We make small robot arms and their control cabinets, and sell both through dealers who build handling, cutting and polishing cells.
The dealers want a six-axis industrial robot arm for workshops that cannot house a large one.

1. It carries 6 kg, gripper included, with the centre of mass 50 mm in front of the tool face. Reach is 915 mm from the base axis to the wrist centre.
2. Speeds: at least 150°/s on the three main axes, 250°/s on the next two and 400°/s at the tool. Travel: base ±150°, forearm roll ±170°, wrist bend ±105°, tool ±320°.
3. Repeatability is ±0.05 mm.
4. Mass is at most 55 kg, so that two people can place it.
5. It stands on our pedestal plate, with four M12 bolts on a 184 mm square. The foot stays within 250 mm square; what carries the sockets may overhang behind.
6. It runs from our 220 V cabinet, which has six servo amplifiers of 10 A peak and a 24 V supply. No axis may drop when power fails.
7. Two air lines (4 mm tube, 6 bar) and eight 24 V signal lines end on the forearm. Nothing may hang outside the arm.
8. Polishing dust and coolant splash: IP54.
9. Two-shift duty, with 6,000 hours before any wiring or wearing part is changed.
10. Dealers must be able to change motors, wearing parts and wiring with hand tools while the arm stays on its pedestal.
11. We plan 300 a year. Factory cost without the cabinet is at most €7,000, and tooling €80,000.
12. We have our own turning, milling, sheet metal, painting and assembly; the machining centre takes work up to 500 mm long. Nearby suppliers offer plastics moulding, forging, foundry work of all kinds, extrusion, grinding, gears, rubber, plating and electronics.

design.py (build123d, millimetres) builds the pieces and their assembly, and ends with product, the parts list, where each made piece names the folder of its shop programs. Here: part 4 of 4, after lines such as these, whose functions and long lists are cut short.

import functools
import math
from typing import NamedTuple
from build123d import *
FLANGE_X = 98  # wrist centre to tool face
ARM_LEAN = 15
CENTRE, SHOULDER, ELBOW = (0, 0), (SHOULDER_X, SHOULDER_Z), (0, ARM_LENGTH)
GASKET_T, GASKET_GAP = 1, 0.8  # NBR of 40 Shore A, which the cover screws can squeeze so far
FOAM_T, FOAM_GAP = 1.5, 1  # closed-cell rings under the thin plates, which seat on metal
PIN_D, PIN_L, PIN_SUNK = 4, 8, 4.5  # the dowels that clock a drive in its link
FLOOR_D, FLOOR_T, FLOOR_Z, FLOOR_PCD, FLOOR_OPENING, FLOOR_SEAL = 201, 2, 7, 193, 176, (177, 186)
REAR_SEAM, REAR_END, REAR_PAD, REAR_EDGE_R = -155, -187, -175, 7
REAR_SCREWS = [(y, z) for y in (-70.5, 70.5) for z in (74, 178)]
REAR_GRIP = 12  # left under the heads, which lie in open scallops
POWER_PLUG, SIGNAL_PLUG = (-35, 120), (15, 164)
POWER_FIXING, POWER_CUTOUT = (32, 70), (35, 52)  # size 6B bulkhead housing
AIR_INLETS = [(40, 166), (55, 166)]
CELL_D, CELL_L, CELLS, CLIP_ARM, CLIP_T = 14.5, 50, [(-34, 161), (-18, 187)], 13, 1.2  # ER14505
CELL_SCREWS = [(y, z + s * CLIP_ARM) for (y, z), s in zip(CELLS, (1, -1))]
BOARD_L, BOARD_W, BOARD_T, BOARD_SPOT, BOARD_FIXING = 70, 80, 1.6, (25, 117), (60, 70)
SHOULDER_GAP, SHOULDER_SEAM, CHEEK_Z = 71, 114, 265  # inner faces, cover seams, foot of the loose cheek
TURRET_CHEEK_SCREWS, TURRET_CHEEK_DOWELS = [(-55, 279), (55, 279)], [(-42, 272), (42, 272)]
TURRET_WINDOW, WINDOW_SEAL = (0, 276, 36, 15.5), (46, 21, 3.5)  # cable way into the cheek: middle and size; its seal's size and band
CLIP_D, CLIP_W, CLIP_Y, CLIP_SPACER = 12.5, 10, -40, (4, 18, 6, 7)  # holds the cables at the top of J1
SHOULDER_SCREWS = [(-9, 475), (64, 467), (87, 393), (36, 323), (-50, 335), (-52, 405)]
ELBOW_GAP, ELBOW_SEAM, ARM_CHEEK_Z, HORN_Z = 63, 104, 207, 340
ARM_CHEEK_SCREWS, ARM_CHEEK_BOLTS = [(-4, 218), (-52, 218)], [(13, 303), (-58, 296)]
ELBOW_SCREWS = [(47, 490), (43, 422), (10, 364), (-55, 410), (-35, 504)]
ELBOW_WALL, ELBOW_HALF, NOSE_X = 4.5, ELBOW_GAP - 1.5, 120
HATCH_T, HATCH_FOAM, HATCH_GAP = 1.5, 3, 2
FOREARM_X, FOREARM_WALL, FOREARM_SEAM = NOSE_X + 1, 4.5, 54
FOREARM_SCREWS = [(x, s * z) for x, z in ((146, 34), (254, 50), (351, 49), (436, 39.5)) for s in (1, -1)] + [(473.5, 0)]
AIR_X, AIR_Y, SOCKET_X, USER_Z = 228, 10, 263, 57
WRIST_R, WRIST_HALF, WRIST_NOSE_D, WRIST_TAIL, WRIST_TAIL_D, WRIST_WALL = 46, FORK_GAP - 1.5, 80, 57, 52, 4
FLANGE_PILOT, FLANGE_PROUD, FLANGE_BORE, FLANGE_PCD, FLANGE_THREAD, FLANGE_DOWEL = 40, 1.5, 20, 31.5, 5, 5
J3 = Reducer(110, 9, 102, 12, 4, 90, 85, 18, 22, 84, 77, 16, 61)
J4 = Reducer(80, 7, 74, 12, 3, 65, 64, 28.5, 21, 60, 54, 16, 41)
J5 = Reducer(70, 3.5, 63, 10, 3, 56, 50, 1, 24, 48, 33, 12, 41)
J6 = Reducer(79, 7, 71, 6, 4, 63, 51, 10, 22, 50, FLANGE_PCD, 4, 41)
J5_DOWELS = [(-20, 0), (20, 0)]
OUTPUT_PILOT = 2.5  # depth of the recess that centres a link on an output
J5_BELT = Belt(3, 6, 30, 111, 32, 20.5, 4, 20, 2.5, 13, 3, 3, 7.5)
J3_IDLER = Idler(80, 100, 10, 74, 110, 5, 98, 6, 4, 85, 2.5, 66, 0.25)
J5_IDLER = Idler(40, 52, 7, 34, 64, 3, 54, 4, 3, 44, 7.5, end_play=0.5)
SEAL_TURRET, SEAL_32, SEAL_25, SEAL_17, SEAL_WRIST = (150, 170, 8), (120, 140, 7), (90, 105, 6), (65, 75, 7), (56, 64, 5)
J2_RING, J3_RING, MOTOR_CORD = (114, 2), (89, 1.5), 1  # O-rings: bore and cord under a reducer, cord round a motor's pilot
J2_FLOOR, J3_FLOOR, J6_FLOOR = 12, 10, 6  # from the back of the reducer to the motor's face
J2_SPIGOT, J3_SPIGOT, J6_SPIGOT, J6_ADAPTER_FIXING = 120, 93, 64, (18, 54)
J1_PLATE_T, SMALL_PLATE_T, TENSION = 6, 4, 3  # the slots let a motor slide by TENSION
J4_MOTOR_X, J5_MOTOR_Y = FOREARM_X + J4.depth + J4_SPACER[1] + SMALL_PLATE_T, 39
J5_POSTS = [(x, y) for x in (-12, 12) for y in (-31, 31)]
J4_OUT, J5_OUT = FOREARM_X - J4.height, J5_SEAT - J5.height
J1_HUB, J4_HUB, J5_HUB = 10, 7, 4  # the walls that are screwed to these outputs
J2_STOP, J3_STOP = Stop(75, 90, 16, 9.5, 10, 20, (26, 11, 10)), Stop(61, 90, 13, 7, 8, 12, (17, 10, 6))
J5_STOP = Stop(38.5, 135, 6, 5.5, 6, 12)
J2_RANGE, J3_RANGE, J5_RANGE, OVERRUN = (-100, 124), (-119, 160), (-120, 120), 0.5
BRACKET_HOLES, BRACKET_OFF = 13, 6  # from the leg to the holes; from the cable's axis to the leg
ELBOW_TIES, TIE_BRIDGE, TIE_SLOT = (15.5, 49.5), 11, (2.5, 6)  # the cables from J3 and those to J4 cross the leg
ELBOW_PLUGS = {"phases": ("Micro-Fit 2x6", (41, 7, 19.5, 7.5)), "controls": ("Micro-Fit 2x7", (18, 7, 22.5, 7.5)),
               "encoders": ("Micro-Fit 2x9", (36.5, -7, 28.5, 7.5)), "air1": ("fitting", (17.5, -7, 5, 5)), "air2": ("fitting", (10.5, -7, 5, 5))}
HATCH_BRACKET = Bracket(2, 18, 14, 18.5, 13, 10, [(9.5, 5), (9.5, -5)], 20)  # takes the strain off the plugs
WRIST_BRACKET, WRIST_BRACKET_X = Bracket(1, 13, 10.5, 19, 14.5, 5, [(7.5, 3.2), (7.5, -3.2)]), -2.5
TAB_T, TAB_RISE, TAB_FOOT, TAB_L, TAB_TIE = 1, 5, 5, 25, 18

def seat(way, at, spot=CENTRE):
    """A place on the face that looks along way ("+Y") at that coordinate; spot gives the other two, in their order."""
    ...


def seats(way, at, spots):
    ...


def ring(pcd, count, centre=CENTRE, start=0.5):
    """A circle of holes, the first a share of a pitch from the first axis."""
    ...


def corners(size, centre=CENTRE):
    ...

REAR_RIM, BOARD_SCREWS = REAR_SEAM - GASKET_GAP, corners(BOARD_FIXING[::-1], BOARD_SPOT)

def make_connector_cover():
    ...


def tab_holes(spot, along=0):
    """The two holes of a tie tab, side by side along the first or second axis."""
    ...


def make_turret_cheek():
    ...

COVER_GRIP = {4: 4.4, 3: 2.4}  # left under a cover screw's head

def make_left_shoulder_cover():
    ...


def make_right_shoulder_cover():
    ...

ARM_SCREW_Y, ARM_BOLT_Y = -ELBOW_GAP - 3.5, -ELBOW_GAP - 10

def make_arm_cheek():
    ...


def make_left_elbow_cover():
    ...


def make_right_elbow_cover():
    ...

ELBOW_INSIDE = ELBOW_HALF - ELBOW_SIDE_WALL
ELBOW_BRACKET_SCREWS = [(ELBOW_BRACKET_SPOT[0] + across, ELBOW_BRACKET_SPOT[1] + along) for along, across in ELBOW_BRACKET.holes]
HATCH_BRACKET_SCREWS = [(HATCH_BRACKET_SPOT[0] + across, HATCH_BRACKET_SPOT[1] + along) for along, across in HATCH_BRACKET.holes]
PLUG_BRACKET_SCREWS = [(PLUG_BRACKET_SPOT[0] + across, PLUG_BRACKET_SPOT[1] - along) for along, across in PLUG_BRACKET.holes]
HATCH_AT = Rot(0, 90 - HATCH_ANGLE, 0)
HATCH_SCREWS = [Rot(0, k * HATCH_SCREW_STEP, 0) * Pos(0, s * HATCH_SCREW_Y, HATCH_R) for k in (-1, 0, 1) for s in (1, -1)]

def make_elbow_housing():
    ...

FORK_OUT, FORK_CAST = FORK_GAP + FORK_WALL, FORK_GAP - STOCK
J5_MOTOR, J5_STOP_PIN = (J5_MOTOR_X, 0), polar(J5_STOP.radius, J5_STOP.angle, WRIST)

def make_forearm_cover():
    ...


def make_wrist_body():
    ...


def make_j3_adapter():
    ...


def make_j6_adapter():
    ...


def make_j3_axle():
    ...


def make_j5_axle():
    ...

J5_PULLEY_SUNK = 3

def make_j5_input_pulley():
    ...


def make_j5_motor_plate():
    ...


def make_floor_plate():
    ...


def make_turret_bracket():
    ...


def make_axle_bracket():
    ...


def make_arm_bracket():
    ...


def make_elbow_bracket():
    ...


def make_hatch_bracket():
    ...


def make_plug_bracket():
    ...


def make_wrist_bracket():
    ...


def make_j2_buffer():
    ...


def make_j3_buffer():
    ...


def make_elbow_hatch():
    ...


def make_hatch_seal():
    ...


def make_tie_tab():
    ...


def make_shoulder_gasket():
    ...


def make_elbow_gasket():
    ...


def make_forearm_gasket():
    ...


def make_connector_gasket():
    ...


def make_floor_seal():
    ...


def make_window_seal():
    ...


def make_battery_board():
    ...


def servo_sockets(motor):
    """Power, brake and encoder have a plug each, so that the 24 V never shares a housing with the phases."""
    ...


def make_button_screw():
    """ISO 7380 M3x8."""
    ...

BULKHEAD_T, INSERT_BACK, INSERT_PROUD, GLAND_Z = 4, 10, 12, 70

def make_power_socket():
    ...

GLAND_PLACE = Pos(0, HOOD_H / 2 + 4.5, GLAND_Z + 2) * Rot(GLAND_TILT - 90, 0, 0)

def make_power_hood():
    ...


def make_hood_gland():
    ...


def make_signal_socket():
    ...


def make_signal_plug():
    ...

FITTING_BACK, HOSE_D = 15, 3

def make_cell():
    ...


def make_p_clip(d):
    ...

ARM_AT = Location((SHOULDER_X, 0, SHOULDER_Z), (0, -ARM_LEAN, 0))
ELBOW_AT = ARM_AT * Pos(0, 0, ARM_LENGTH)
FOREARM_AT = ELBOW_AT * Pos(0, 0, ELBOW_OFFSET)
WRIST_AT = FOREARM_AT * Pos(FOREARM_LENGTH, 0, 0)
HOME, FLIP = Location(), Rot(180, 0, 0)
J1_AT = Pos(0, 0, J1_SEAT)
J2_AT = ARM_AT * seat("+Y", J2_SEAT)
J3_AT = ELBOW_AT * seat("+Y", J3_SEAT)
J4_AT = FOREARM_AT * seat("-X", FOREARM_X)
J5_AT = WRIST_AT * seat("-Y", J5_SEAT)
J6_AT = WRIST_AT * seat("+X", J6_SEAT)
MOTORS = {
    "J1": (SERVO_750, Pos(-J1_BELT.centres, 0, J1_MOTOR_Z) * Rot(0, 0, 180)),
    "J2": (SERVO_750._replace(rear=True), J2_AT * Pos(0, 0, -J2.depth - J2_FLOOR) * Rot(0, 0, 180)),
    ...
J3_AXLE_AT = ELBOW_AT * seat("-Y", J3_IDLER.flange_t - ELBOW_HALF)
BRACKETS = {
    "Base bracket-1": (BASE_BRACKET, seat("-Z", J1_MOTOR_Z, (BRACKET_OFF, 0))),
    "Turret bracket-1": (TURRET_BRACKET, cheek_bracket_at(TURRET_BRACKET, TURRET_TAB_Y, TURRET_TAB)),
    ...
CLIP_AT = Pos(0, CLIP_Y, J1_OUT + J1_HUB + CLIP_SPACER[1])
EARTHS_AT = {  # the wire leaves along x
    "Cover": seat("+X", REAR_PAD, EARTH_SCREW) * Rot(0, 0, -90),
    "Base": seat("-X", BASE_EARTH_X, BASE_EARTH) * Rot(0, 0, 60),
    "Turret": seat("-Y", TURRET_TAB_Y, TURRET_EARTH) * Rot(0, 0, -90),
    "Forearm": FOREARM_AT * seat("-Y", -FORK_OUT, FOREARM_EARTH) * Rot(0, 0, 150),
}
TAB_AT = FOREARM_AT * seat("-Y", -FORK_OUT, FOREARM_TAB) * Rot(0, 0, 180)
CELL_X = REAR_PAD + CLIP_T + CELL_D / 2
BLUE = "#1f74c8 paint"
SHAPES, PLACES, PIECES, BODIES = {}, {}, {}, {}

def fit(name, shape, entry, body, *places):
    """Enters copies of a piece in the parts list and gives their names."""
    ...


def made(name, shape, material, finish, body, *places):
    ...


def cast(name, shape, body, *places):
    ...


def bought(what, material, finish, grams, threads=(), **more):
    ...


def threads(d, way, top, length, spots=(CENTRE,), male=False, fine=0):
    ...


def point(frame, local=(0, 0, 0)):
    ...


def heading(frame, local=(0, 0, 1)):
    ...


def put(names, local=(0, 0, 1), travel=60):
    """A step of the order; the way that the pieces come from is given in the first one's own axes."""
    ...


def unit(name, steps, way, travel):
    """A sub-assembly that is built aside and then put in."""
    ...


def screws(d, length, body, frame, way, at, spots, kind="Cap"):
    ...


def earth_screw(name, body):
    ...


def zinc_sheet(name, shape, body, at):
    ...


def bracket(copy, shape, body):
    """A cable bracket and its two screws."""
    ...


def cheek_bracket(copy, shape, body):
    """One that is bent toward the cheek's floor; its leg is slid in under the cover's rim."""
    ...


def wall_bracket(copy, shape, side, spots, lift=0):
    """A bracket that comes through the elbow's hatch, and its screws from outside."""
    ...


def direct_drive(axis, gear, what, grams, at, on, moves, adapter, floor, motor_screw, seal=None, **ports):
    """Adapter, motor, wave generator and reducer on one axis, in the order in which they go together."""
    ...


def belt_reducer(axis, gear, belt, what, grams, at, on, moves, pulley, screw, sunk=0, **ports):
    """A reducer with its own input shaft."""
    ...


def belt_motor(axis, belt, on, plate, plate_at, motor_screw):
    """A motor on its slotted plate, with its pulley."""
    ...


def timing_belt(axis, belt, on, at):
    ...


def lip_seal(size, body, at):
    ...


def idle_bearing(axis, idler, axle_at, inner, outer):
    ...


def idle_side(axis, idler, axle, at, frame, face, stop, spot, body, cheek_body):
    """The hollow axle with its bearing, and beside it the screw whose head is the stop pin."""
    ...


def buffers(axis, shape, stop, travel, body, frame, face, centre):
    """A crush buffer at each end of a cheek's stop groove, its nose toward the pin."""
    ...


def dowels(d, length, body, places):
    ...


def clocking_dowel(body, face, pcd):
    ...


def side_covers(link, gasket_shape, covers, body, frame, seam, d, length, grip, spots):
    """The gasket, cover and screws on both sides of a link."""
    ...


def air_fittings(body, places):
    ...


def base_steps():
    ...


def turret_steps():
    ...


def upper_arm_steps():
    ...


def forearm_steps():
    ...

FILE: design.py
def wrist_steps():
    axle_at = WRIST_AT * seat("+Y", -FORK_OUT - J5_IDLER.flange_t)
    body = [put(cast("Wrist body", make_wrist_body(), "wrist", WRIST_AT)),
            dowels(PIN_D, PIN_L, "wrist", [WRIST_AT * p for p in seats("+Y", J5_OUT - PIN_SUNK, J5_DOWELS)]),
            lip_seal(SEAL_WRIST, "wrist", WRIST_AT * seat("+Y", WRIST_HALF - SEAL_WRIST[2])),
            put(idle_bearing("J5", J5_IDLER, axle_at, "forearm", "wrist"), (0, 0, -1))]
    tilt = belt_reducer("J5", J5, J5_BELT, "strain wave reducer, flat size 17 with output bearing, 80 to 1, 22 N m", 430, J5_AT,
                        "forearm", "wrist", make_j5_input_pulley(), 10, J5_PULLEY_SUNK)
    adapter_holes = corners(J6_ADAPTER_FIXING)
    spin = direct_drive("J6", J6, "strain wave reducer, size 17 with output bearing, 50 to 1, 16 N m, output drilled as ISO 9409-1-31.5-4-M5",
                        680, J6_AT, "wrist", "flange",
                        make_j6_adapter(), J6_FLOOR, 10, tapped=[(3, 0, 5.5, adapter_holes)],
                        plain=[(FLANGE_BORE, 6, [CENTRE]), (FLANGE_DOWEL, 8, [(0, FLANGE_PCD / 2)])])
    spin.append(screws(3, 20, "wrist", J6_AT, "-Z", -J6.depth - J6_FLOOR, adapter_holes))
    motor_at = MOTORS["J5"][1]
    return [*unit("wrist body", body, heading(J6_AT), 120),
            *unit("J5 reducer", tilt, [0, 1, 0], 50),
            screws(3, 10, "forearm", J5_AT, "-Z", 0, ring(J5.pcd, J5.count)),
            screws(3, 10, "wrist", J5_AT, "+Z", J5.height + J5_HUB, ring(J5.out_pcd, J5.out_count)) | {"travel": 110},
            put(made("J5 axle", make_j5_axle(), "steel C45", "blackened steel", "forearm", axle_at), (0, 0, -1)),
            screws(3, 8, "forearm", axle_at, "-Z", 0, ring(J5_IDLER.pcd, J5_IDLER.count, start=0), "Sunk"),
            screws(J5_STOP.thread, J5_STOP.stud, "forearm", FOREARM_AT, "-Y", -FORK_OUT, [J5_STOP_PIN]),  # its end is the stop pin
            *unit("J5 motor", belt_motor("J5", J5_BELT, "forearm", make_j5_motor_plate(), motor_at, 10), [0, 1, 0], 130),
            screws(4, 12, "forearm", motor_at, "+Z", SMALL_PLATE_T, J5_POSTS),
            timing_belt("J5", J5_BELT, "forearm", FOREARM_AT * seat("+Y", J5_MOTOR_Y + J5_BELT.line, J5_MOTOR)),
            *unit("J6 drive", spin, heading(J6_AT), 130),
            screws(4, 16, "wrist", J6_AT, "+Z", J6.flange, ring(J6.pcd, J6.count)),
            put(zinc_sheet("Tie tab", make_tie_tab(), "forearm", TAB_AT)),
            screws(3, 6, "forearm", TAB_AT, "+Z", TAB_T, tab_holes(CENTRE, 1))]


def elbow_steps():
    housing = [put(cast("Elbow housing", make_elbow_housing(), "elbow", ELBOW_AT)),
               lip_seal(SEAL_17, "elbow", FOREARM_AT * seat("+X", J4_OUT + OUTPUT_PILOT)),
               clocking_dowel("elbow", ELBOW_AT * seat("+Y", ELBOW_HALF), J3.pcd)]
    drive = direct_drive("J3", J3, "strain wave reducer, size 25 with output bearing, 100 to 1, 67 N m", 1350, J3_AT,
                         "elbow", "upper arm", make_j3_adapter(), J3_FLOOR, 16, J3_RING, holes=[(6, 7, [CENTRE])])
    drive.append(screws(6, 6, "upper arm", J3_AT, "+Z", J3.height, [CENTRE], "Set"))  # grease plug
    return [*unit("elbow housing", housing, heading(J4_AT), 60),
            screws(3, 16, "elbow", J4_AT, "+Z", J4.height + J4_HUB, ring(J4.out_pcd, J4.out_count)) | {"travel": 220},  # through the hatch
            *wall_bracket("Elbow bracket-1", make_elbow_bracket(), -1, ELBOW_BRACKET_SCREWS),
            *wall_bracket("Hatch bracket-1", make_hatch_bracket(), -1, HATCH_BRACKET_SCREWS),
            *wall_bracket("Plug bracket-1", make_plug_bracket(), 1, PLUG_BRACKET_SCREWS, 10),
            *unit("J3 drive", drive, [0, 1, 0], 150),
            screws(4, 30, "elbow", J3_AT, "+Z", J3.flange, ring(J3.pcd, J3.count)),
            *idle_side("J3", J3_IDLER, make_j3_axle(), J3_AXLE_AT, ELBOW_AT, ELBOW_HALF, J3_STOP, (J3_STOP.radius, 0), "elbow", "upper arm"),
            *earth_screw("Forearm", "forearm"),
            *bracket("Wrist bracket-1", make_wrist_bracket(), "wrist")]  # once the J6 motor is plugged


def turret_cheek_steps():
    cheek = [put(cast("Turret cheek", make_turret_cheek(), "turret", HOME)),
             *buffers("J2", make_j2_buffer(), J2_STOP, J2_RANGE, "turret", HOME, SHOULDER_GAP, SHOULDER),
             put(made("Window seal", make_window_seal(), "foam", "black rubber", "turret", seat("+Y", -SHOULDER_GAP - FOAM_GAP, TURRET_WINDOW[:2])))]
    return [*unit("turret cheek", cheek, [0, -1, 0], 60),
            screws(8, 25, "turret", HOME, "-Y", -SHOULDER_GAP - 9, TURRET_CHEEK_SCREWS),
            *cheek_bracket("Turret bracket-1", make_turret_bracket(), "turret"),
            *bracket("Axle bracket-1", make_axle_bracket(), "upper arm"),
            *earth_screw("Turret", "turret")]


def arm_cheek_steps():
    cheek = [put(cast("Arm cheek", make_arm_cheek(), "upper arm", ARM_AT)),
             *buffers("J3", make_j3_buffer(), J3_STOP, J3_RANGE, "upper arm", ARM_AT, ELBOW_GAP, ELBOW)]
    return [*unit("arm cheek", cheek, [0, -1, 0], 60),
            screws(5, 16, "upper arm", ARM_AT, "-Y", ARM_SCREW_Y, ARM_CHEEK_SCREWS),
            screws(5, 20, "upper arm", ARM_AT, "-Y", ARM_BOLT_Y, ARM_CHEEK_BOLTS),
            *cheek_bracket("Arm bracket-1", make_arm_bracket(), "upper arm"),
            *bracket("Axle bracket-2", make_axle_bracket(), "elbow")]


def connector_steps():
    power = ("heavy-duty connector size 6B, Han-Modular hinged frame with two leading earth terminals and a Han DD double module, "
             "36 ways with 30 contacts fitted, 400 V 10 A, 6 kV impulse, with seal, latch, hood and gland")
    power_at = seat("-X", REAR_END, POWER_PLUG)
    signal, signal_at = "M23 signal connector, 26 poles, panel socket M20 x 1.5 and cable plug", seat("-X", REAR_END, SIGNAL_PLUG)
    signal_threads = threads(20, "+Z", 0, INSERT_BACK, male=True) + threads(23, "+Z", 18, 13, male=True)
    clips = [seat("+X", REAR_PAD, cell) * Rot(0, 0, angle) for cell, angle in zip(CELLS, (90, -90))]
    cover = [put(cast("Connector cover", make_connector_cover(), "base", HOME)),
             put(fit("Power socket", make_power_socket(), bought(power, "aluminium", "#303334 paint", 130), "base", power_at)),
             screws(4, 10, "base", power_at, "+Z", BULKHEAD_T, corners(POWER_FIXING)),
             put(fit("Signal socket", make_signal_socket(), bought(signal, "brass", "#303334 paint", 40, signal_threads), "base", signal_at)),
             air_fittings("base", seats("-X", REAR_END, AIR_INLETS))]
    cell_entry = bought("lithium primary cell ER14505, 3.6 V, with leads", "steel", "#1c6fb0 plastic", 19)
    for k, (cell, clip_at) in enumerate(zip(CELLS, clips)):
        cover += unit(f"cell {k + 1}", [
            put(fit("Backup cell", make_cell(), cell_entry, "base", Pos(CELL_X, *cell) * Rot(90, 0, 0))),
            put(fit("Cell clip", make_p_clip(CELL_D), bought("nylon P-clip 14.5 mm, M4", "PA6", "black plastic", 1), "base", clip_at), (0, 1, 0))], [1, 0, 0], 40)
    cover += [screws(4, 8, "base", HOME, "+X", REAR_PAD + 2 * CLIP_T, CELL_SCREWS),
              put(made("Battery board", make_battery_board(), "FR4", "green", "base", seat("+X", REAR_PAD, BOARD_SPOT) * Rot(0, 0, -90))),
              screws(3, 6, "base", HOME, "+X", REAR_PAD + BOARD_T, BOARD_SCREWS),
              *earth_screw("Cover", "base")]
    return [*earth_screw("Base", "base"),
            put(made("Floor seal", make_floor_seal(), "foam", "black rubber", "base", seat("-Z", FLOOR_Z + FOAM_GAP))),
            put(made("Floor plate", make_floor_plate(), "aluminium 5052-H32", "aluminium", "base", seat("-Z", FLOOR_Z))),
            screws(3, 6, "base", HOME, "-Z", FLOOR_Z - FLOOR_T, ring(FLOOR_PCD, 6)),
            put(made("Connector gasket", make_connector_gasket(), "rubber NBR", "#123a66 rubber", "base", seat("-X", REAR_SEAM + (GASKET_T - GASKET_GAP) / 2))),
            *unit("connector cover", cover, [-1, 0, 0], 60),
            screws(4, 20, "base", HOME, "-X", REAR_RIM - REAR_GRIP, REAR_SCREWS),
            put(fit("Power hood", make_power_hood(), bought(power, "aluminium", "#303334 paint", 170), "base", power_at)
                + fit("Hood gland", make_hood_gland(), bought(power, "PA6", "black plastic", 12), "base", power_at * GLAND_PLACE)),
            put(fit("Signal plug", make_signal_plug(), bought(signal, "brass", "#222524 paint", 70, threads(23, "-Z", 7, 11)), "base", signal_at))]

def cover_steps():
    shoulder = (cast("Left shoulder cover", make_left_shoulder_cover(), "turret", HOME)
                + cast("Right shoulder cover", make_right_shoulder_cover(), "turret", HOME))
    elbow = (cast("Left elbow cover", make_left_elbow_cover(), "upper arm", ARM_AT)
             + cast("Right elbow cover", make_right_elbow_cover(), "upper arm", ARM_AT))
    forearm = cast("Forearm cover", make_forearm_cover(), "forearm", FOREARM_AT, FOREARM_AT * FLIP)
    hatch_at, button = ELBOW_AT * HATCH_AT, {"bought": "ISO7380 M3x8", "finish": "blackened steel"}
    return [put(made("Hatch seal", make_hatch_seal(), "foam", "black rubber", "elbow", hatch_at)),
            put(made("Elbow hatch", make_elbow_hatch(), "aluminium 5052-H32", BLUE, "elbow", hatch_at)),
            *[put(fit("Button screw M3x8", make_button_screw(), button, "elbow", hatch_at * at * Pos(0, 0, HATCH_GAP + HATCH_T))) for at in HATCH_SCREWS],
            *side_covers("Shoulder", make_shoulder_gasket(), shoulder, "turret", HOME, SHOULDER_SEAM, 4, 12, COVER_GRIP[4], SHOULDER_SCREWS),
            *side_covers("Elbow", make_elbow_gasket(), elbow, "upper arm", ARM_AT, ELBOW_SEAM, 4, 10, 2.4, ELBOW_SCREWS),
            *side_covers("Forearm", make_forearm_gasket(), forearm, "forearm", FOREARM_AT, FOREARM_SEAM, 3, 8, COVER_GRIP[3], FOREARM_SCREWS)]


def copies(name):
    return [place * SHAPES[name] for place in PLACES[name]]


def hinge(name, on, moves, frame, travel=None):
    return {"name": name, "type": "hinge", "on": on, "moves": moves, "at": point(frame), "axis": heading(frame), **({"range": travel} if travel else {})}


# ================================================================ wiring
# The cabinet is left out. It holds the six servo amplifiers, the brake relays and the stop circuit, whose contactor
# cuts the amplifiers' supply and the 24 V together, so that the spring brakes close.
#   220 V three-phase   amplifier n > power socket > U, V, W of motor n: 4.4 A (J1, J2), 2.6 A (J3), 1.1 A (J4 to J6);
#                       the joints' peak torques take 9.4, 4.5 and 3.3 A. The phases are switched from a bus of 311 V, 385 V when
#                       braking: the power socket's module is a 400 V type, the motor and elbow plugs are 600 V types
#   24 V, 2.4 A         brake relay n > power socket > brake n, on a plug of its own
#   5 V, 0.6 A          cabinet > signal socket > fuse on the battery board > encoder n; its RS-485 pair goes back to amplifier n
#   3.6 V, 0.3 mA       two backup cells > diodes on the battery board > the encoders' turn counters
#   24 V, 0.5 A a line  cabinet inputs and outputs > signal socket > battery board > tool socket on the forearm
#   earth               the power socket's leading earth terminals > connector cover, and > a crimped star > base, turret, J1 to J3
#                       motors and two wires to the forearm: one to its earth screw, one to the J4 to J6 motors
#   screens             of each encoder's data pair > pin 6 > the battery board's screws > the earthed connector cover
#   air, 6 bar          two inlets on the connector cover > two outlets on the forearm
# The arm harness and the forearm harness are plugged together on a bracket under the elbow's hatch.
# Over the joints the wires lie loose and greased, held at both ends; only what is at rest is sleeved.
AXIS_LINES = {n: ["+5V", "GND", f"SD{n}_A", f"SD{n}_B", "VBAT", "SCREEN"] for n in range(1, 7)}
USER_LINES = [f"IO{k}" for k in range(1, 9)]
INLET_LINES = ["+5V_IN", "+5V_IN", "GND", "GND", *[net for lines in AXIS_LINES.values() for net in lines[2:4]], *USER_LINES]
ENCODER_COLOURS = ["red", "black", "blue", "violet", "orange", "grey"]
USER_COLOURS = ["white", "brown", "green", "yellow", "grey", "pink", "blue", "red"]  # M12 pins 1 to 8
PHASES = {80: ("AWG20", 4.4), 60: ("AWG22", 2.6), 40: ("AWG24", 1.1)}  # by frame: size, amps
PHASE_PINS = [(1, "U", "red"), (2, "V", "white"), (3, "W", "black")]
DATA_CABLE = {"kind": "1x2x0.08 screened twisted-pair robot cable", "d": 2.7}
DATA_PINS, SUPPLY_PINS = (3, 4, 6), (1, 2, 5)  # pin 6 takes the screen's own tail
FLEX = "PTFE flex 600 V"


def end(on, by, frame, local, out, **more):
    return {"on": on, "by": by, "at": point(frame, local), "out": heading(frame, out), **more}


def run(start, length, finish, frame=HOME, *way):
    return [start, length, *[point(frame, p) for p in way], finish]


def sleeved(*route):
    """A run in a braided sleeve."""
    return {"via": run(*route), "cover": "braid"}


def wire(net, start, finish, gauge, colour, amps=0):
    return [net, start, finish, f"{gauge} {FLEX} {colour}", amps]


def earth_wire(start, finish, gauge="AWG18"):
    return wire("PE", start, finish, gauge, "green-yellow")


def earth_end(name, **more):
    return end(f"{name} earth screw-1", "ring M4", EARTHS_AT[name], (0, 0, 0), (1, 0, 0), row=heading(EARTHS_AT[name]), **more)


def motor_ends(n, **more):
    motor, at = MOTORS[f"J{n}"]
    return {f"{name}{n}": end(f"J{n} motor stator-1", plug, at * mouth, (0, 0, 0), (0, 0, 1), row=heading(at * mouth, (1, 0, 0)),
                              keyed="numbered sleeves; each lead reaches only its own motor", **more)
            for name, (plug, mouth) in zip("mbe", servo_sockets(motor))}


def elbow_plugs(way, other, **more):
    """One half of each pair that is latched in the plug bracket; the air unions sit in it too."""
    size, at = BRACKETS["Plug bracket-1"]
    return {name: end("Plug bracket-1", plug, at, (size.t / 2, across, height), (way, 0, 0), row=heading(at), mates=f"{other}.{name}", **more)
            for name, (plug, (height, across, *_)) in ELBOW_PLUGS.items()}


# An axis's lines lie side by side in each plug: (plug, pins before its first) for phases, brake and encoder.
def at_base(n):
    """The phases take ways 1 to 18 of the power socket and the brakes 25 to 36; the six ways between them stay empty."""
    return ("power", 3 * n - 3), ("power", 2 * n + 22), ("axes", 6 * n - 12) if n > 1 else ("axis1", 0)


def at_elbow(n):
    return ("phases", 3 * n - 12), ("controls", 2 * n), ("encoders", 6 * n - 24)


def at_motor(n):
    return (f"m{n}", 0), (f"b{n}", 0), (f"e{n}", 0)


def encoder_lines(n, pins):
    return [(pin, AXIS_LINES[n][pin - 1], ENCODER_COLOURS[pin - 1], 0.1 if pin < 3 else 0.01) for pin in pins]


def single_wires(plugs, gauge, lines):
    return [wire(net, *[f"{plug}.{first + pin}" for plug, first in plugs], gauge, colour, amps) for pin, net, colour, amps in lines]


def axis_leads(stretches):
    """The wires and the data cable of each (axis, from, to). That of J6 is stripped before J5, which only fine twisted wires cross."""
    wires, cables = [], []
    for n, start, finish in stretches:
        phases, brake, encoder = zip(start(n), finish(n))
        (gauge, amps), ((a, i), (b, j)) = PHASES[MOTORS[f"J{n}"][0].frame], encoder
        wires += single_wires(phases, gauge, [(pin, f"{phase}{n}", colour, amps) for pin, phase, colour in PHASE_PINS])
        wires += single_wires(brake, "AWG26", [(1, f"BRAKE{n}", "yellow", 0.4), (2, f"BRAKE{n}_0V", "blue", 0.4)])
        wires += single_wires(encoder, "AWG28", encoder_lines(n, SUPPLY_PINS))
        if b == "e6":
            wires += single_wires([("strip", j), (b, j)], "AWG28", encoder_lines(n, DATA_PINS))
            b = "strip"
        cores = [[net, str(i + pin), str(j + pin), *rest] for pin, net, *rest in encoder_lines(n, DATA_PINS)]
        cables.append(DATA_CABLE | {"from": a, "to": b, "cores": cores})
    return wires, cables


def user_wires(start, finish):
    return [wire(net, f"{start}.{pin}", f"{finish}.{pin}", "AWG28", colour, 0.5) for pin, (net, colour) in enumerate(zip(USER_LINES, USER_COLOURS), 1)]


def hoses(name):
    return [{"kind": "soft PA12 hose, 100 C", "d": HOSE_D, "from": f"{name}{k}", "to": f"air{k}"} for k in (1, 2)]


# The ties are heat-stabilised. A wrap of rubber tape pads the bundle under each, and is not drawn
def on_bracket(copy, radius, **more):
    size, at = BRACKETS[copy]
    return {"tie": copy, "at": point(at * size.leg_at, (-radius, 0, size.tie)), "along": heading(at * size.leg_at), **more}


def across_bracket(copy, height, radius, **more):
    size, at = BRACKETS[copy]
    return {"tie": copy, "at": point(at, (size.t + radius, 0, height)), "along": heading(at, (0, 1, 0)), **more}


def arm_harness():
    """Laid through J1 before the saddle lid goes on. Its free end is threaded through each loose cheek's window as that cheek is
    offered up, and only then led through the axle: at J2 up the arm on a draw wire, at J3 to the plugs under the hatch.

    The arm bracket is tied to it beforehand, goes through the window with it, and is then screwed down.
    """
    later, elbow = {"after": "Base earth screw-1"}, {"after": "Axle bracket-2"}
    ends = {"power": end("Connector cover-1", "heavy-duty 38", HOME, (REAR_END + INSERT_BACK, *POWER_PLUG), (1, 0, 0), drawn="Power socket-1", amps=10),
            "earth": earth_end("Cover"), "frame": earth_end("Base"), "bond": earth_end("Turret", **later),
            "star": {"by": "splice", "at": point(HOME, (-140, -42, 114)), "along": heading(HOME, (0.9, -0.2, -0.4))},
            **{name: {"board": "Battery board-1", "ref": ref} for name, ref in (("axis1", "J2"), ("axes", "J3"), ("user", "J4"))},
            **{f"inlet{k}": end(f"Air fitting-{k + 2}", "fitting", HOME, (REAR_END + FITTING_BACK, *spot), (1, 0, 0)) for k, spot in enumerate(AIR_INLETS, 1)},
            **motor_ends(1, **later), **motor_ends(2, **later), **motor_ends(3, **elbow), **elbow_plugs(1, "Forearm", **elbow)}
    wires, cables = axis_leads([(n, at_base, at_motor if n < 4 else at_elbow) for n in range(1, 7)])
    wires += [["PE", a, b, "1.5 mm2 green-yellow"] for a, b in (("power.37", "earth.1"), ("power.38", "star.1"), ("star.1", "frame.1"))]
    wires += [*[earth_wire("star.1", f"m{n}.4", "AWG20") for n in (1, 2, 3)],
              *[earth_wire("star.1", pin) for pin in ("bond.1", "phases.11", "phases.12")], *user_wires("user", "controls")]
    holds = {"base": on_bracket("Base bracket-1", 6.5, **later),
             "hub": {"by": "Cable clip-1", "at": point(CLIP_AT, (0, 0, CLIP_T + CLIP_D / 2)), "along": heading(CLIP_AT, (0, 1, 0))},
             "turret": on_bracket("Turret bracket-1", 6.7, **later), "shoulder": on_bracket("Axle bracket-1", 6.5, **later),
             "drum": {"at": point(ARM_AT, (0, -28, 60)), "along": heading(ARM_AT, (0, 0.6, 0.8))},
             "arm cheek": on_bracket("Arm bracket-1", 6, after="@forearm"), "axle": on_bracket("Axle bracket-2", 6, **elbow),
             "elbow": across_bracket("Elbow bracket-1", ELBOW_TIES[0], 6, **elbow),
             "hatch": on_bracket("Hatch bracket-1", -HATCH_BRACKET.t - 5.5, **elbow)}
    runs = [
        run("power", 75, "earth", HOME, (-152, -40, 104), (-162, -58, 92)),
        run("star", 95, "frame", HOME, (-124, -46, 94), (-138, -46, 76), (-148, -54, 84)),
        run("star", 105, "m1", HOME, (-124, -38, 98), (-136, -26, 84), (-152, -12, 82)),
        run("star", 110, "b1", HOME, (-124, -40, 98), (-132, -30, 80), (-148, -18, 72)),
        run("axis1", 135, "e1", HOME, (-128, -8, 124), (-126, 8, 98), (-150, 16, 82), (-148, 6, 68)),
        sleeved("power", 40, "star"),
        sleeved("star", 256, "base", HOME, (-85, -60, 82), (-42, -52, 32), (-16, -26, 14), (-2, -4, 17)),
        run("inlet1", 305, "base", HOME, (-135, 52, 146), (-80, 58, 92), (-35, 54, 36), (-10, 26, 13), (-1, 4, 17)),
        run("inlet2", 320, "base", HOME, (-135, 62, 146), (-80, 66, 92), (-28, 62, 36), (-4, 28, 13), (0, 4, 17)),
        {"via": run("axes", 265, "base", HOME, (-128, 38, 116), (-90, 54, 76), (-50, 42, 26), (-16, 14, 12), (-3, 2, 18)), "cover": "ties"},
        sleeved("user", 260, "base", HOME, (-128, 54, 104), (-80, 62, 62), (-35, 50, 22), (-6, 16, 12)),
        run("base", 266, "hub", HOME, (0, 0, 150), (0, 0, 246), (0, -9, 267)),
        sleeved("hub", 63, "turret", HOME, (0, -70, 276)),
        run("turret", 88, "bond", HOME, (-8, -88, 284), (-24, -88, 296)),
        run("turret", 152, "shoulder", HOME, (8, -110, 340), (13, -121, 385), (13, -111, 418)),
        sleeved("shoulder", 73, "drum", ARM_AT, (0, -62, 39)),
        run("drum", 150, "m2", ARM_AT, (-25, -50, 42), (-28, -80, 26), (-33, -96, 14)),
        run("drum", 150, "b2", ARM_AT, (-25, -50, 42), (-26, -76, 24), (-27, -90, 12)),
        run("drum", 150, "e2", ARM_AT, (-22, -50, 42), (-22, -76, 28), (-25, -94, 12)),
        sleeved("drum", 290, "arm cheek", ARM_AT, (-14, -12, 130), (-25, -32, 225), (-26, -58, 277)),
        run("arm cheek", 177, "axle", ELBOW_AT, (-26, -96, -80), (-20, -108, -35), (0, -100, -4)),
        sleeved("axle", 115, "elbow", ELBOW_AT, (30, -58, 8), (30, -40, 22), (12, -35, 41)),
        run("elbow", 85, "m3", ELBOW_AT, (-48, -28, 34), (-60, -18, 10)),
        run("elbow", 85, "b3", ELBOW_AT, (-48, -28, 34), (-57, -20, 12)),
        run("elbow", 90, "e3", ELBOW_AT, (-48, -28, 34), (-57, -20, 12)),
        sleeved("elbow", 61, "hatch", ELBOW_AT, (-41, -36, 33)),
        *[run("hatch", length, name, ELBOW_AT, (-49, -26, -22), (-49, ELBOW_INSIDE - slot[0] - 12, -22))
          for (name, (_, slot)), length in zip(ELBOW_PLUGS.items(), (82, 105, 86, 112, 120))],
    ]
    return {"name": "Arm", "after": "Cable clip-1", "ends": ends, "holds": holds, "runs": runs, "wires": wires, "cables": cables + hoses("inlet")}


def forearm_harness():
    """Laid on the bench, from the open forearm back through J4; its plug housings go on at the hatch."""
    ends = {"tool": end("Forearm-1", "M12 8", FOREARM_AT, (SOCKET_X, 0, USER_Z - INSERT_BACK), (0, 0, -1), drawn="Tool socket-1", fitted_in_place=True),
            "bond": earth_end("Forearm"),
            "star": {"by": "splice", "body": "forearm", "at": point(FOREARM_AT, (272, -36, 8)), "along": heading(FOREARM_AT, (0, 0, 1))},
            "strip": {"by": "strip", "body": "forearm", "at": point(TAB_AT, (TAB_TIE + 22, 0, TAB_RISE)), "along": heading(TAB_AT, (-1, 0, 0))},
            **{f"outlet{k}": end(f"Air fitting-{k}", "fitting", FOREARM_AT, (AIR_X, y, USER_Z - FITTING_BACK), (0, 0, -1)) for k, y in enumerate((-AIR_Y, AIR_Y), 1)},
            **{name: socket for n in range(4, 7) for name, socket in motor_ends(n).items()}, **elbow_plugs(-1, "Arm", fitted_in_place=True)}
    wires, cables = axis_leads([(n, at_elbow, at_motor) for n in range(4, 7)])
    wires += [earth_wire("phases.11", "bond.1"), earth_wire("phases.12", "star.1"),
              *[earth_wire("star.1", f"m{n}.4", "AWG22") for n in (4, 5, 6)], *user_wires("controls", "tool")]
    holds = {"elbow": across_bracket("Elbow bracket-1", ELBOW_TIES[1], 5.2), "roll": on_bracket("Roll bracket-1", BRACKET_OFF),
             "forearm": {"tie": "Tie tab-1", "at": point(TAB_AT, (TAB_TIE, 0, TAB_RISE + TAB_T + 2.5)), "along": heading(TAB_AT, (1, 0, 0))},
             "wrist": on_bracket("Wrist bracket-1", -WRIST_BRACKET_X, after="Wrist bracket-1")}
    runs = [
        *[run("elbow", length, name) for name, length in zip(ELBOW_PLUGS, (44, 58, 60, 70, 75))],
        run("elbow", 287, "roll", ELBOW_AT, (40, 0, 41), (100, 0, 35), (175, 0, 35)),
        run("roll", 135, "m4", FOREARM_AT, (285, 4, -18), (260, 22, -48), (226, 36, -50)),
        run("roll", 130, "b4", FOREARM_AT, (285, 6, -18), (264, 24, -44), (236, 36, -44)),
        run("roll", 140, "e4", FOREARM_AT, (289, 4, -18), (270, 22, -48), (240, 36, -50)),
        run("roll", 23, "m5"),
        run("roll", 30, "b5"),
        run("roll", 135, "e5", FOREARM_AT, (291, -4, -14), (279, -12, -31), (264, -16, -13), (277, -13, 3)),
        run("roll", 65, "tool", FOREARM_AT, (283, 0, 12)),
        run("roll", 60, "star", FOREARM_AT, (285, -14, -8)),
        run("roll", 120, "outlet1", FOREARM_AT, (286, -14, 6), (268, -30, 14), (238, -20, 18)),
        run("roll", 120, "outlet2", FOREARM_AT, (287, 6, 14), (268, 12, 28), (242, 12, 20)),
        run("roll", 95, "strip", FOREARM_AT, (288, -18, -18), (300, -44, -26)),
        run("strip", 22, "forearm"),
        {"via": run("forearm", 102, "wrist", WRIST_AT, (-50, -59, -21), (-14, -60, -7)), "cover": "twisted"},
        *[run("wrist", 19, f"{plug}6") for plug in "mbe"],
        run("star", 105, "bond", FOREARM_AT, (290, -44, 32), (330, -50, 32)),
    ]
    return {"name": "Forearm", "after": "Forearm earth screw-1", "ends": ends, "holds": holds, "runs": runs, "wires": wires, "cables": cables + hoses("outlet")}


def harnesses():
    inlet = end("Connector cover-1", "M23 26", HOME, (REAR_END + INSERT_BACK, *SIGNAL_PLUG), (1, 0, 0), drawn="Signal socket-1")
    colours = ["red", "red", "black", "black", *["blue", "violet"] * 6, *USER_COLOURS]
    # These are made up on the bench, and come off with the connector cover.
    signal = {"name": "Signal inlet", "after": "Cover earth screw-1", "ends": {"inlet": inlet, "board": {"board": "Battery board-1", "ref": "J1"}},
              "runs": [{"via": run("inlet", 110, "board", HOME, (-142, 24, 158), (-132, 48, 136)), "cover": "twisted"}],
              "wires": [[net, f"inlet.{pin}", f"board.{pin}", f"AWG26 PTFE {colour}", 0.3 if pin < 5 else 0.5 * (net in USER_LINES)]
                        for pin, (net, colour) in enumerate(zip(INLET_LINES, colours), 1)]}
    cells = [{"name": f"Cell {k}", "after": "Cover earth screw-1",
              "ends": {"cell": end(f"Backup cell-{k}", "lead", HOME, (CELL_X, y + CELL_L / 2, z), (0, 1, 0)),
                       "board": {"board": "Battery board-1", "ref": f"J{4 + k}", "keyed": "either cell may take either socket"}},
              "runs": [run("cell", 90, "board", HOME, way)],
              "wires": [[f"CELL{k}", "cell.1", "board.1", "AWG26 red", 0.01], ["GND", "cell.2", "board.2", "AWG26 black", 0.01]]}
             for k, ((y, z), way) in enumerate(zip(CELLS, ((-148, 20, 146), (-146, 32, 174))), 1)]
    return [arm_harness(), forearm_harness(), signal, *cells]


if __name__ == "__main__":
    order = [*base_steps(), *turret_steps(), *upper_arm_steps(), *turret_cheek_steps(),
             *unit("forearm", forearm_steps() + wrist_steps() + elbow_steps(), [0, -1, 0], 200),
             screws(4, 20, "upper arm", ELBOW_AT, "+Y", ELBOW_SEAM, ring(J3.out_pcd, J3.out_count)),
             *arm_cheek_steps(), *connector_steps(), *cover_steps()]

    assembly = Compound(children=[
        *copies("Base"),  # Base
        *copies("J1 reducer housing"),  # J1 reducer housing
        *copies("J1 reducer output"),  # J1 reducer output
        *copies("J1 wave generator"),  # J1 wave generator
        *copies("J1 input pulley"),  # J1 input pulley
        *copies("J1 motor plate"),  # J1 motor plate
        *copies("J1 motor stator"),  # J1 motor stator
        *copies("J1 motor rotor"),  # J1 motor rotor
        *copies("J1 brake"),  # J1 brake
        *copies("J1 encoder"),  # J1 encoder
        *copies("J1 motor pulley"),  # J1 motor pulley
        *copies("Base bracket"),  # Base bracket
        *copies("J1 cable tube"),  # J1 cable tube
        *copies("J1 carrier"),  # J1 carrier
        *copies("J1 spacer"),  # J1 spacer
        *copies("J1 belt"),  # J1 belt
        *copies("J1 buffer"),  # J1 buffer
        *copies("J1 stop pin"),  # J1 stop pin
        *copies("J1 carrier O-ring"),  # J1 carrier O-ring
        *copies("Dowel 4x8"),  # Dowel 4x8
        *copies("Base earth screw"),  # Base earth screw
        *copies("Turret"),  # Turret
        *copies("Lip seal 150"),  # Lip seal 150
        *copies("Lip seal 120"),  # Lip seal 120
        *copies("Dowel 6x20"),  # Dowel 6x20
        *copies("Clip spacer"),  # Clip spacer
        *copies("Cable clip"),  # Cable clip
        *copies("Lid seal"),  # Lid seal
        *copies("Saddle lid"),  # Saddle lid
        *copies("J2 adapter"),  # J2 adapter
        *copies("J2 motor O-ring"),  # J2 motor O-ring
        *copies("J2 motor stator"),  # J2 motor stator
        *copies("J2 motor rotor"),  # J2 motor rotor
        *copies("J2 brake"),  # J2 brake
        *copies("J2 encoder"),  # J2 encoder
        *copies("J2 wave generator"),  # J2 wave generator
        *copies("Retainer"),  # Retainer
        *copies("J2 reducer O-ring"),  # J2 reducer O-ring
        *copies("Tie tab"),  # Tie tab
        *copies("J2 reducer housing"),  # J2 reducer housing
        *copies("J2 reducer output"),  # J2 reducer output
        *copies("Upper arm"),  # Upper arm
        *copies("Drive cheek"),  # Drive cheek
        *copies("Lip seal 90"),  # Lip seal 90
        *copies("Dowel 5x16"),  # Dowel 5x16
        *copies("J2 axle"),  # J2 axle
        *copies("J2 bearing inner ring"),  # J2 bearing inner ring
        *copies("J2 bearing outer ring"),  # J2 bearing outer ring
        *copies("J2 buffer"),  # J2 buffer
        *copies("J4 reducer housing"),  # J4 reducer housing
        *copies("J4 reducer output"),  # J4 reducer output
        *copies("J4 wave generator"),  # J4 wave generator
        *copies("J4 input pulley"),  # J4 input pulley
        *copies("J4 cable tube"),  # J4 cable tube
        *copies("J4 motor plate"),  # J4 motor plate
        *copies("J4 motor stator"),  # J4 motor stator
        *copies("J4 motor rotor"),  # J4 motor rotor
        *copies("J4 brake"),  # J4 brake
        *copies("J4 encoder"),  # J4 encoder
        *copies("J4 motor pulley"),  # J4 motor pulley
        *copies("Roll bracket"),  # Roll bracket
        *copies("Forearm"),  # Forearm
        *copies("J4 spacer"),  # J4 spacer
        *copies("J4 belt"),  # J4 belt
        *copies("Air fitting"),  # Air fitting
        *copies("Tool socket"),  # Tool socket
        *copies("Socket cap"),  # Socket cap
        *copies("Wrist body"),  # Wrist body
        *copies("Lip seal 56"),  # Lip seal 56
        *copies("J5 bearing inner ring"),  # J5 bearing inner ring
        *copies("J5 bearing outer ring"),  # J5 bearing outer ring
        *copies("J5 reducer housing"),  # J5 reducer housing
        *copies("J5 reducer output"),  # J5 reducer output
        *copies("J5 wave generator"),  # J5 wave generator
        *copies("J5 input pulley"),  # J5 input pulley
        *copies("J6 adapter"),  # J6 adapter
        *copies("J6 motor O-ring"),  # J6 motor O-ring
        *copies("J6 motor stator"),  # J6 motor stator
        *copies("J6 motor rotor"),  # J6 motor rotor
        *copies("J6 brake"),  # J6 brake
        *copies("J6 encoder"),  # J6 encoder
        *copies("J6 wave generator"),  # J6 wave generator
        *copies("Small retainer"),  # Small retainer
        *copies("J6 reducer housing"),  # J6 reducer housing
        *copies("J6 reducer output"),  # J6 reducer output
        *copies("J5 axle"),  # J5 axle
        *copies("J5 motor plate"),  # J5 motor plate
        *copies("J5 motor stator"),  # J5 motor stator
        *copies("J5 motor rotor"),  # J5 motor rotor
        *copies("J5 brake"),  # J5 brake
        *copies("J5 encoder"),  # J5 encoder
        *copies("J5 motor pulley"),  # J5 motor pulley
        *copies("J5 belt"),  # J5 belt
        *copies("Wrist bracket"),  # Wrist bracket
        *copies("Elbow housing"),  # Elbow housing
        *copies("Lip seal 65"),  # Lip seal 65
        *copies("J3 adapter"),  # J3 adapter
        *copies("J3 motor O-ring"),  # J3 motor O-ring
        *copies("J3 motor stator"),  # J3 motor stator
        *copies("J3 motor rotor"),  # J3 motor rotor
        *copies("J3 brake"),  # J3 brake
        *copies("J3 encoder"),  # J3 encoder
        *copies("J3 wave generator"),  # J3 wave generator
        *copies("J3 reducer O-ring"),  # J3 reducer O-ring
        *copies("J3 reducer housing"),  # J3 reducer housing
        *copies("J3 reducer output"),  # J3 reducer output
        *copies("J3 axle"),  # J3 axle
        *copies("J3 bearing inner ring"),  # J3 bearing inner ring
        *copies("J3 bearing outer ring"),  # J3 bearing outer ring
        *copies("J3 buffer"),  # J3 buffer
        *copies("Elbow bracket"),  # Elbow bracket
        *copies("Hatch bracket"),  # Hatch bracket
        *copies("Plug bracket"),  # Plug bracket
        *copies("Elbow hatch"),  # Elbow hatch
        *copies("Hatch seal"),  # Hatch seal
        *copies("Forearm earth screw"),  # Forearm earth screw
        *copies("Axle bracket"),  # Axle bracket
        *copies("Turret cheek"),  # Turret cheek
        *copies("Window seal"),  # Window seal
        *copies("Turret bracket"),  # Turret bracket
        *copies("Turret earth screw"),  # Turret earth screw
        *copies("Arm cheek"),  # Arm cheek
        *copies("Arm bracket"),  # Arm bracket
        *copies("Connector cover"),  # Connector cover
        *copies("Power socket"),  # Power socket
        *copies("Signal socket"),  # Signal socket
        *copies("Backup cell"),  # Backup cell
        *copies("Cell clip"),  # Cell clip
        *copies("Battery board"),  # Battery board
        *copies("Cover earth screw"),  # Cover earth screw
        *copies("Floor seal"),  # Floor seal
        *copies("Floor plate"),  # Floor plate
        *copies("Connector gasket"),  # Connector gasket
        *copies("Power hood"),  # Power hood
        *copies("Hood gland"),  # Hood gland
        *copies("Signal plug"),  # Signal plug
        *copies("Left shoulder cover"),  # Left shoulder cover
        *copies("Right shoulder cover"),  # Right shoulder cover
        *copies("Left elbow cover"),  # Left elbow cover
        *copies("Right elbow cover"),  # Right elbow cover
        *copies("Forearm cover"),  # Forearm cover
        *copies("Shoulder gasket"),  # Shoulder gasket
        *copies("Elbow gasket"),  # Elbow gasket
        *copies("Forearm gasket"),  # Forearm gasket
        *copies("Lock washer"),  # Lock washer
        *copies("Button screw M3x8"),  # Button screw M3x8
        *copies("Cap screw M3x6"),  # Cap screw M3x6
        *copies("Cap screw M3x8"),  # Cap screw M3x8
        *copies("Cap screw M3x10"),  # Cap screw M3x10
        *copies("Cap screw M3x12"),  # Cap screw M3x12
        *copies("Cap screw M3x16"),  # Cap screw M3x16
        *copies("Cap screw M3x20"),  # Cap screw M3x20
        *copies("Cap screw M4x8"),  # Cap screw M4x8
        *copies("Cap screw M4x10"),  # Cap screw M4x10
        *copies("Cap screw M4x12"),  # Cap screw M4x12
        *copies("Cap screw M4x16"),  # Cap screw M4x16
        *copies("Cap screw M4x20"),  # Cap screw M4x20
        *copies("Cap screw M4x25"),  # Cap screw M4x25
        *copies("Cap screw M4x30"),  # Cap screw M4x30
        *copies("Cap screw M5x12"),  # Cap screw M5x12
        *copies("Cap screw M5x16"),  # Cap screw M5x16
        *copies("Cap screw M5x20"),  # Cap screw M5x20
        *copies("Cap screw M5x25"),  # Cap screw M5x25
        *copies("Cap screw M5x30"),  # Cap screw M5x30
        *copies("Cap screw M6x12"),  # Cap screw M6x12
        *copies("Cap screw M6x16"),  # Cap screw M6x16
        *copies("Cap screw M6x20"),  # Cap screw M6x20
        *copies("Cap screw M6x25"),  # Cap screw M6x25
        *copies("Cap screw M8x12"),  # Cap screw M8x12
        *copies("Cap screw M8x25"),  # Cap screw M8x25
        *copies("Cap screw M10x20"),  # Cap screw M10x20
        *copies("Set screw M3x6"),  # Set screw M3x6
        *copies("Set screw M5x8"),  # Set screw M5x8
        *copies("Set screw M5x10"),  # Set screw M5x10
        *copies("Set screw M6x6"),  # Set screw M6x6
        *copies("Sunk screw M3x8"),  # Sunk screw M3x8
        *copies("Sunk screw M3x12"),  # Sunk screw M3x12
        *copies("Sunk screw M3x16"),  # Sunk screw M3x16
        *copies("Sunk screw M4x12"),  # Sunk screw M4x12
        *copies("Sunk screw M5x12"),  # Sunk screw M5x12
        *copies("Sunk screw M5x16"),  # Sunk screw M5x16
    ])

    RATIOS = {"J1": -100, "J2": 120, "J3": 100, "J4": -80, "J5": 80, "J6": -50}  # input turns for one turn of the joint
    CARRIERS = {"J1": "base", "J2": "upper arm", "J3": "elbow", "J4": "forearm", "J5": "forearm", "J6": "wrist"}
    BELTED = {"J1": J1_AT, "J4": J4_AT, "J5": J5_AT}

    product = {
        "name": "Six-axis industrial robot arm, 6 kg, 915 mm",
        "yearly": 300,
        "pieces": PIECES,
        "bodies": BODIES,
        # The cheeks' screws are tightened to 6 (M5), 11 (M6) and 25 N m (M8), under half of what strips their threads.
        # The earth screws have lock washers. The others, class 12.9, go in with sealing thread locker, and the loose cheeks with flange sealant;
        # neither is listed, and the lip seals are drawn without the oversize of their rubber cases
        "joins": [[a, b, "press"] for a, b in (
            ("Lip seal 150-1", "Turret-1"), ("Lip seal 120-1", "Turret-1"), ("Lip seal 90-1", "Drive cheek-1"),
            ("Lip seal 65-1", "Elbow housing-1"), ("Lip seal 56-1", "Wrist body-1"), ("J1 buffer-1", "J1 stop pin-1"),
            *[(f"Dowel 4x8-{k}", f"{host}-1") for k, host in enumerate(("Base", "Upper arm", *["Wrist body"] * 2, "Elbow housing"), 1)],
            ("J2 bearing inner ring-1", "J2 axle-1"), ("J3 bearing inner ring-1", "J3 axle-1"), ("J5 bearing outer ring-1", "Wrist body-1"),
            *[(f"Dowel 6x20-{k}", "Turret-1" if k < 3 else "Upper arm-1") for k in range(1, 5)], *[(f"Dowel 5x16-{k}", "Upper arm-1") for k in (1, 2)])]
        + [[f"Cell clip-{k}", f"Backup cell-{k}", "clamp"] for k in (1, 2)],
        # The ranges are the controller's. Hard stops lie 2 degrees further at J1, 0.5 at J2 and J3 and 1.2 at J5; J4 and J6 have none.
        "joints": [
            hinge("J1", "base", "turret", J1_AT, [-170, 170]),
            hinge("J2", "turret", "upper arm", J2_AT, [a + ARM_LEAN for a in J2_RANGE]),
            hinge("J3", "upper arm", "elbow", J3_AT, [a - 90 for a in J3_RANGE]),
            hinge("J4", "elbow", "forearm", J4_AT * FLIP, [-190, 190]),
            hinge("J5", "forearm", "wrist", J5_AT * FLIP, list(J5_RANGE)),
            hinge("J6", "wrist", "flange", J6_AT, [-360, 360]),
            *[hinge(f"{axis} input", CARRIERS[axis], f"{axis} input", at) for axis, at in BELTED.items()],
            *[hinge(f"{axis} rotor", CARRIERS[axis], f"{axis} rotor", at) for axis, (_, at) in MOTORS.items()],
        ],
        "couples": [
            *[{"follows": f"{axis} input" if axis in BELTED else f"{axis} rotor", "drive": axis, "ratio": ratio, "unit": True,
               "between": [f"{axis} wave generator-1", f"{axis} reducer output-1"]} for axis, ratio in RATIOS.items()],
            *[{"follows": f"{axis} rotor", "drive": f"{axis} input", "belt": f"{axis} belt-1",
               "between": [f"{axis} motor pulley-1", f"{axis} input pulley-1"]} for axis in BELTED],
        ],
        # No more than the reducer's rating, nor than the motor's torque (3 x at peak) x ratio x 0.7; the motors run at 4000 rpm at most.
        "drives": [{"joint": axis, "by": [f"{axis} motor stator-1", f"{axis} motor rotor-1"], "rated": rated, "peak": peak, "speed": speed, "brake": True}
                   for axis, rated, peak, speed in (("J1", 137, 333, 175), ("J2", 175, 430, 200), ("J3", 67, 157, 200),
                                                    ("J4", 17.9, 43, 300), ("J5", 17.9, 43, 300), ("J6", 11, 33, 480))],
        "tools": [{"on": "J6 reducer output-1", "at": point(WRIST_AT, (FLANGE_X, 0, 0)), "payload_kg": 6}],
        "harnesses": harnesses(),
        "order": order,
        "show": [
            {"move": {"J1": -85, "J2": 55, "J3": -5, "J5": 55}, "seconds": 1.2},
            {"move": {"J2": 72, "J3": -2, "J5": 35, "J6": 90}, "seconds": 0.7},
            {"move": {"J1": 0, "J2": 20, "J3": -25, "J4": 90, "J5": 70, "J6": 0}, "seconds": 1.2},
            {"move": {"J1": 90, "J2": 72, "J3": -2, "J4": 0, "J5": 35, "J6": -180}, "seconds": 1.5},
            {"move": {"J1": 0, "J2": 0, "J3": 0, "J5": 0, "J6": 0}, "seconds": 1.4},
        ],
        "stands": False,
        "mounted": ["Base-1"],
        "carries": [{"on": ["J6 reducer output-1"], "newtons": 60}],
        "spec": {"grams": 40000, "volts": 220},
    }
